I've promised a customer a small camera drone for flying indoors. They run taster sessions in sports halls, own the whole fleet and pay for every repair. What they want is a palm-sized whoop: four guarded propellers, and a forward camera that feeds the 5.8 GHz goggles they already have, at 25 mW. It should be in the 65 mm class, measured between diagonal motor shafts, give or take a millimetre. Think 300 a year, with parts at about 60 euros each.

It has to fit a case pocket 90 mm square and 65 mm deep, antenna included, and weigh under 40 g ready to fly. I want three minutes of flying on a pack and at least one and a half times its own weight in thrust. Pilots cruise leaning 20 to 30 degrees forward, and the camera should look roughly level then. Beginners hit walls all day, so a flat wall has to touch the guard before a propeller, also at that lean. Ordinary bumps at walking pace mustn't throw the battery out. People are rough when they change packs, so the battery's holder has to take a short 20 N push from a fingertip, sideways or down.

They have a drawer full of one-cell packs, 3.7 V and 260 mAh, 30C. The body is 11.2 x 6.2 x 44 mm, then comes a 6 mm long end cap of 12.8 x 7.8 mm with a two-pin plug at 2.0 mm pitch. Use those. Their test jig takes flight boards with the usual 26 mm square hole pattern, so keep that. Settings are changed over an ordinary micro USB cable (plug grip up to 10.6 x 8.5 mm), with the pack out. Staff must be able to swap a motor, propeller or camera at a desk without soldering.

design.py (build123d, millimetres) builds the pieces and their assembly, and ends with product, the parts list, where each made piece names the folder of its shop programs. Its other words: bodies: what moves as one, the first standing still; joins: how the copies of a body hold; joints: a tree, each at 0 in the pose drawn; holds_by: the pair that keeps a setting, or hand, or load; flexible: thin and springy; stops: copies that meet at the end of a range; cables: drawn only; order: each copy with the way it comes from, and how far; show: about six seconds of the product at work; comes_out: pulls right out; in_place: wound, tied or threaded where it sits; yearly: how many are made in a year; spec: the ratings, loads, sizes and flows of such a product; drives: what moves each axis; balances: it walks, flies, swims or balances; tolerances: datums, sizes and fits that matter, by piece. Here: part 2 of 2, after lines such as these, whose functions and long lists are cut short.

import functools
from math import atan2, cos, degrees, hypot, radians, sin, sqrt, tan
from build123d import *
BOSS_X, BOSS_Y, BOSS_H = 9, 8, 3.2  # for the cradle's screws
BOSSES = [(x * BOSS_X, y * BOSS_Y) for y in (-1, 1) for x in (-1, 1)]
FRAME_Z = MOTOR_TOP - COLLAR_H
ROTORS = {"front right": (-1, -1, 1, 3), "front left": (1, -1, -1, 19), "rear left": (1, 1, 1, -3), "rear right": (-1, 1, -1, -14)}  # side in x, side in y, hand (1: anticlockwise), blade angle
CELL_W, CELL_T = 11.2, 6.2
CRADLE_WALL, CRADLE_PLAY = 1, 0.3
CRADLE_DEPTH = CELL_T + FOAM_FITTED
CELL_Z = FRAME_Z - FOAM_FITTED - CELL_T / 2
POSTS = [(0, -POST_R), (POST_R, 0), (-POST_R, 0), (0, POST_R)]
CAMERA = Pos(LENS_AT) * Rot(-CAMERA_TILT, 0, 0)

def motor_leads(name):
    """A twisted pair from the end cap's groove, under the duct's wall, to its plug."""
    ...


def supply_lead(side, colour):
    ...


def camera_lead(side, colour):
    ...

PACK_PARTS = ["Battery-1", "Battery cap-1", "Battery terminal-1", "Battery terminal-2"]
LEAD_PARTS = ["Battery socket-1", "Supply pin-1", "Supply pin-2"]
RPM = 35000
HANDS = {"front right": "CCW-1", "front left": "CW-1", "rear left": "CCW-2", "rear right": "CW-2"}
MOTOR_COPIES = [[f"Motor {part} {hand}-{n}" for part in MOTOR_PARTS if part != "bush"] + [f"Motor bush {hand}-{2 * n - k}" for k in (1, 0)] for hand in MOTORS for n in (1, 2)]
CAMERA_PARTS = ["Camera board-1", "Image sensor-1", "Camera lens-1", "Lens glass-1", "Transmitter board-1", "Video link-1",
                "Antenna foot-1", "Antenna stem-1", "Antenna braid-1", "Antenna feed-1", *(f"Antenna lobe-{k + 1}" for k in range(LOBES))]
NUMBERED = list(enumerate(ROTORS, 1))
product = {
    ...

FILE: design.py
    # Rails: the pack, 3.7 V and 7.7 A at peak, comes by 22 AWG leads to J1 and J2. Fuse F1, 10 A, feeds VBAT, and the step-up converter U4 makes +5V, 0.3 A, from it.
    # Fuse F2, 0.5 A, feeds the regulator U5 for +3V2, 60 mA, through Q5. The USB socket J8 feeds U5 through D8 and shuts Q5, so it reaches no motor, camera or cell.
    # Motors: front right Q1 and J3, front left Q2 and J4, rear left Q3 and J5, rear right Q4 and J6; each 1.8 A at peak on its own twisted pair, white or red on plus.
    # Camera and transmitter: +5V, 0.3 A, by J7 and the red and black pair. Gyroscope U2 (I2C) and receiver U3 (SPI) sit on the board.
    # Stop: firmware shuts Q1 to Q4 on the radio's arming switch, on loss of signal, on a crash that the gyroscope senses or on a low cell; only the battery plug stops the camera and isolates all.
    # The pack has no protection chip and is charged off the craft. J8 faces down into the cradle, so the pack is out whenever a USB plug is in.
    "cables": [
        *[lead for name in ROTORS for lead in motor_leads(name)],
        supply_lead(1, "red"), supply_lead(-1, "black"),
        camera_lead(-1, "red"), camera_lead(1, "black"),
    ],
    "order": [
        {"put": ["Frame-1"]},
        {"put": ["Foam pad-1"], "from": [0, 0, -1], "travel": 10},
        *[{"put": copies, "from": [0, 0, -1], "travel": 15} for copies in MOTOR_COPIES],
        {"group": "board", "steps": [
            {"put": ["Flight board-1"]},
            {"put": [f"Motor socket-{n}" for n, _ in NUMBERED], "from": [0, 0, -1], "travel": 6},
            {"put": ["Camera socket-1"], "from": [0, 0, 1], "travel": 6},
            {"put": [f"Grommet-{n}" for n in range(1, len(POSTS) + 1)], "from": [0, 0, 1], "travel": 6},
            # The antenna is soldered in, and its tail is bent outward under the duct once the board is on the frame
            {"put": ["Receiver antenna-1"], "in_place": "threaded"},
            {"put": ["Lead bead-1", "Lead bead-2"], "in_place": "poured"}]},
        {"put": ["@board"], "from": [0, 0, 1], "travel": 15},
        {"put": ["Camera mount-1", "Rear foot-1"], "from": [0, 0, 1], "travel": 15},
        {"put": [f"Screw-{n}" for n in range(1, len(POSTS) + 1)], "from": [0, 0, 1], "travel": 12},
        {"put": [f"Plug-{n}" for n, _ in NUMBERED], "from": [0, 0, -1], "travel": 10},
        {"put": ["Battery cradle-1"], "from": [0, 0, -1], "travel": 15},
        {"put": [f"Cradle screw-{n}" for n in range(1, len(BOSSES) + 1)], "from": [0, 0, -1], "travel": 12},
        {"put": CAMERA_PARTS, "from": list(CAMERA.z_axis.direction), "travel": 20},
        # The bands are stretched over the antenna and the camera
        {"put": ["Band-2"], "in_place": "opened"},
        {"put": ["Band-1"], "in_place": "opened"},
        {"put": ["Plug-5"], "from": [0, 0, 1], "travel": 4},
        {"put": [f"Propeller {hand}" for hand in HANDS.values()], "from": [0, 0, 1], "travel": 12},
        {"put": PACK_PARTS, "from": [0, 1, 0], "travel": 60},
        {"put": LEAD_PARTS, "from": [0, 1, 0], "travel": 8},
    ],
    "show": [
        {"light": True, "seconds": 0.5},
        {"move": {name: hand * 360 for name, (_, _, hand, _) in ROTORS.items()}, "seconds": 1.5},
        {"move": {name: hand * 2160 for name, (_, _, hand, _) in ROTORS.items()}, "seconds": 2, "steady": True},
        {"move": {name: hand * 3600 + 360 for name, (_, _, hand, _) in ROTORS.items()}, "seconds": 2, "steady": True},
    ],
    "spec": {"size": [81.3, 81.3, None], "grams": 34, "volts": 3.7, "watts": 14, "run_hours": 0.05, "rpm": RPM,
             # A fingertip on the pack, sideways and downward
             "loads": [{"on": "Battery cradle-1", "newtons": 20, "way": [1, 0, 0], "at": [CELL_W / 2 + CRADLE_PLAY, 0, CELL_Z]},
                       {"on": "Battery cradle-1", "newtons": 20, "way": [0, 0, -1], "at": [0, -BOSS_Y / 2, FRAME_Z - CRADLE_DEPTH]}]},
}
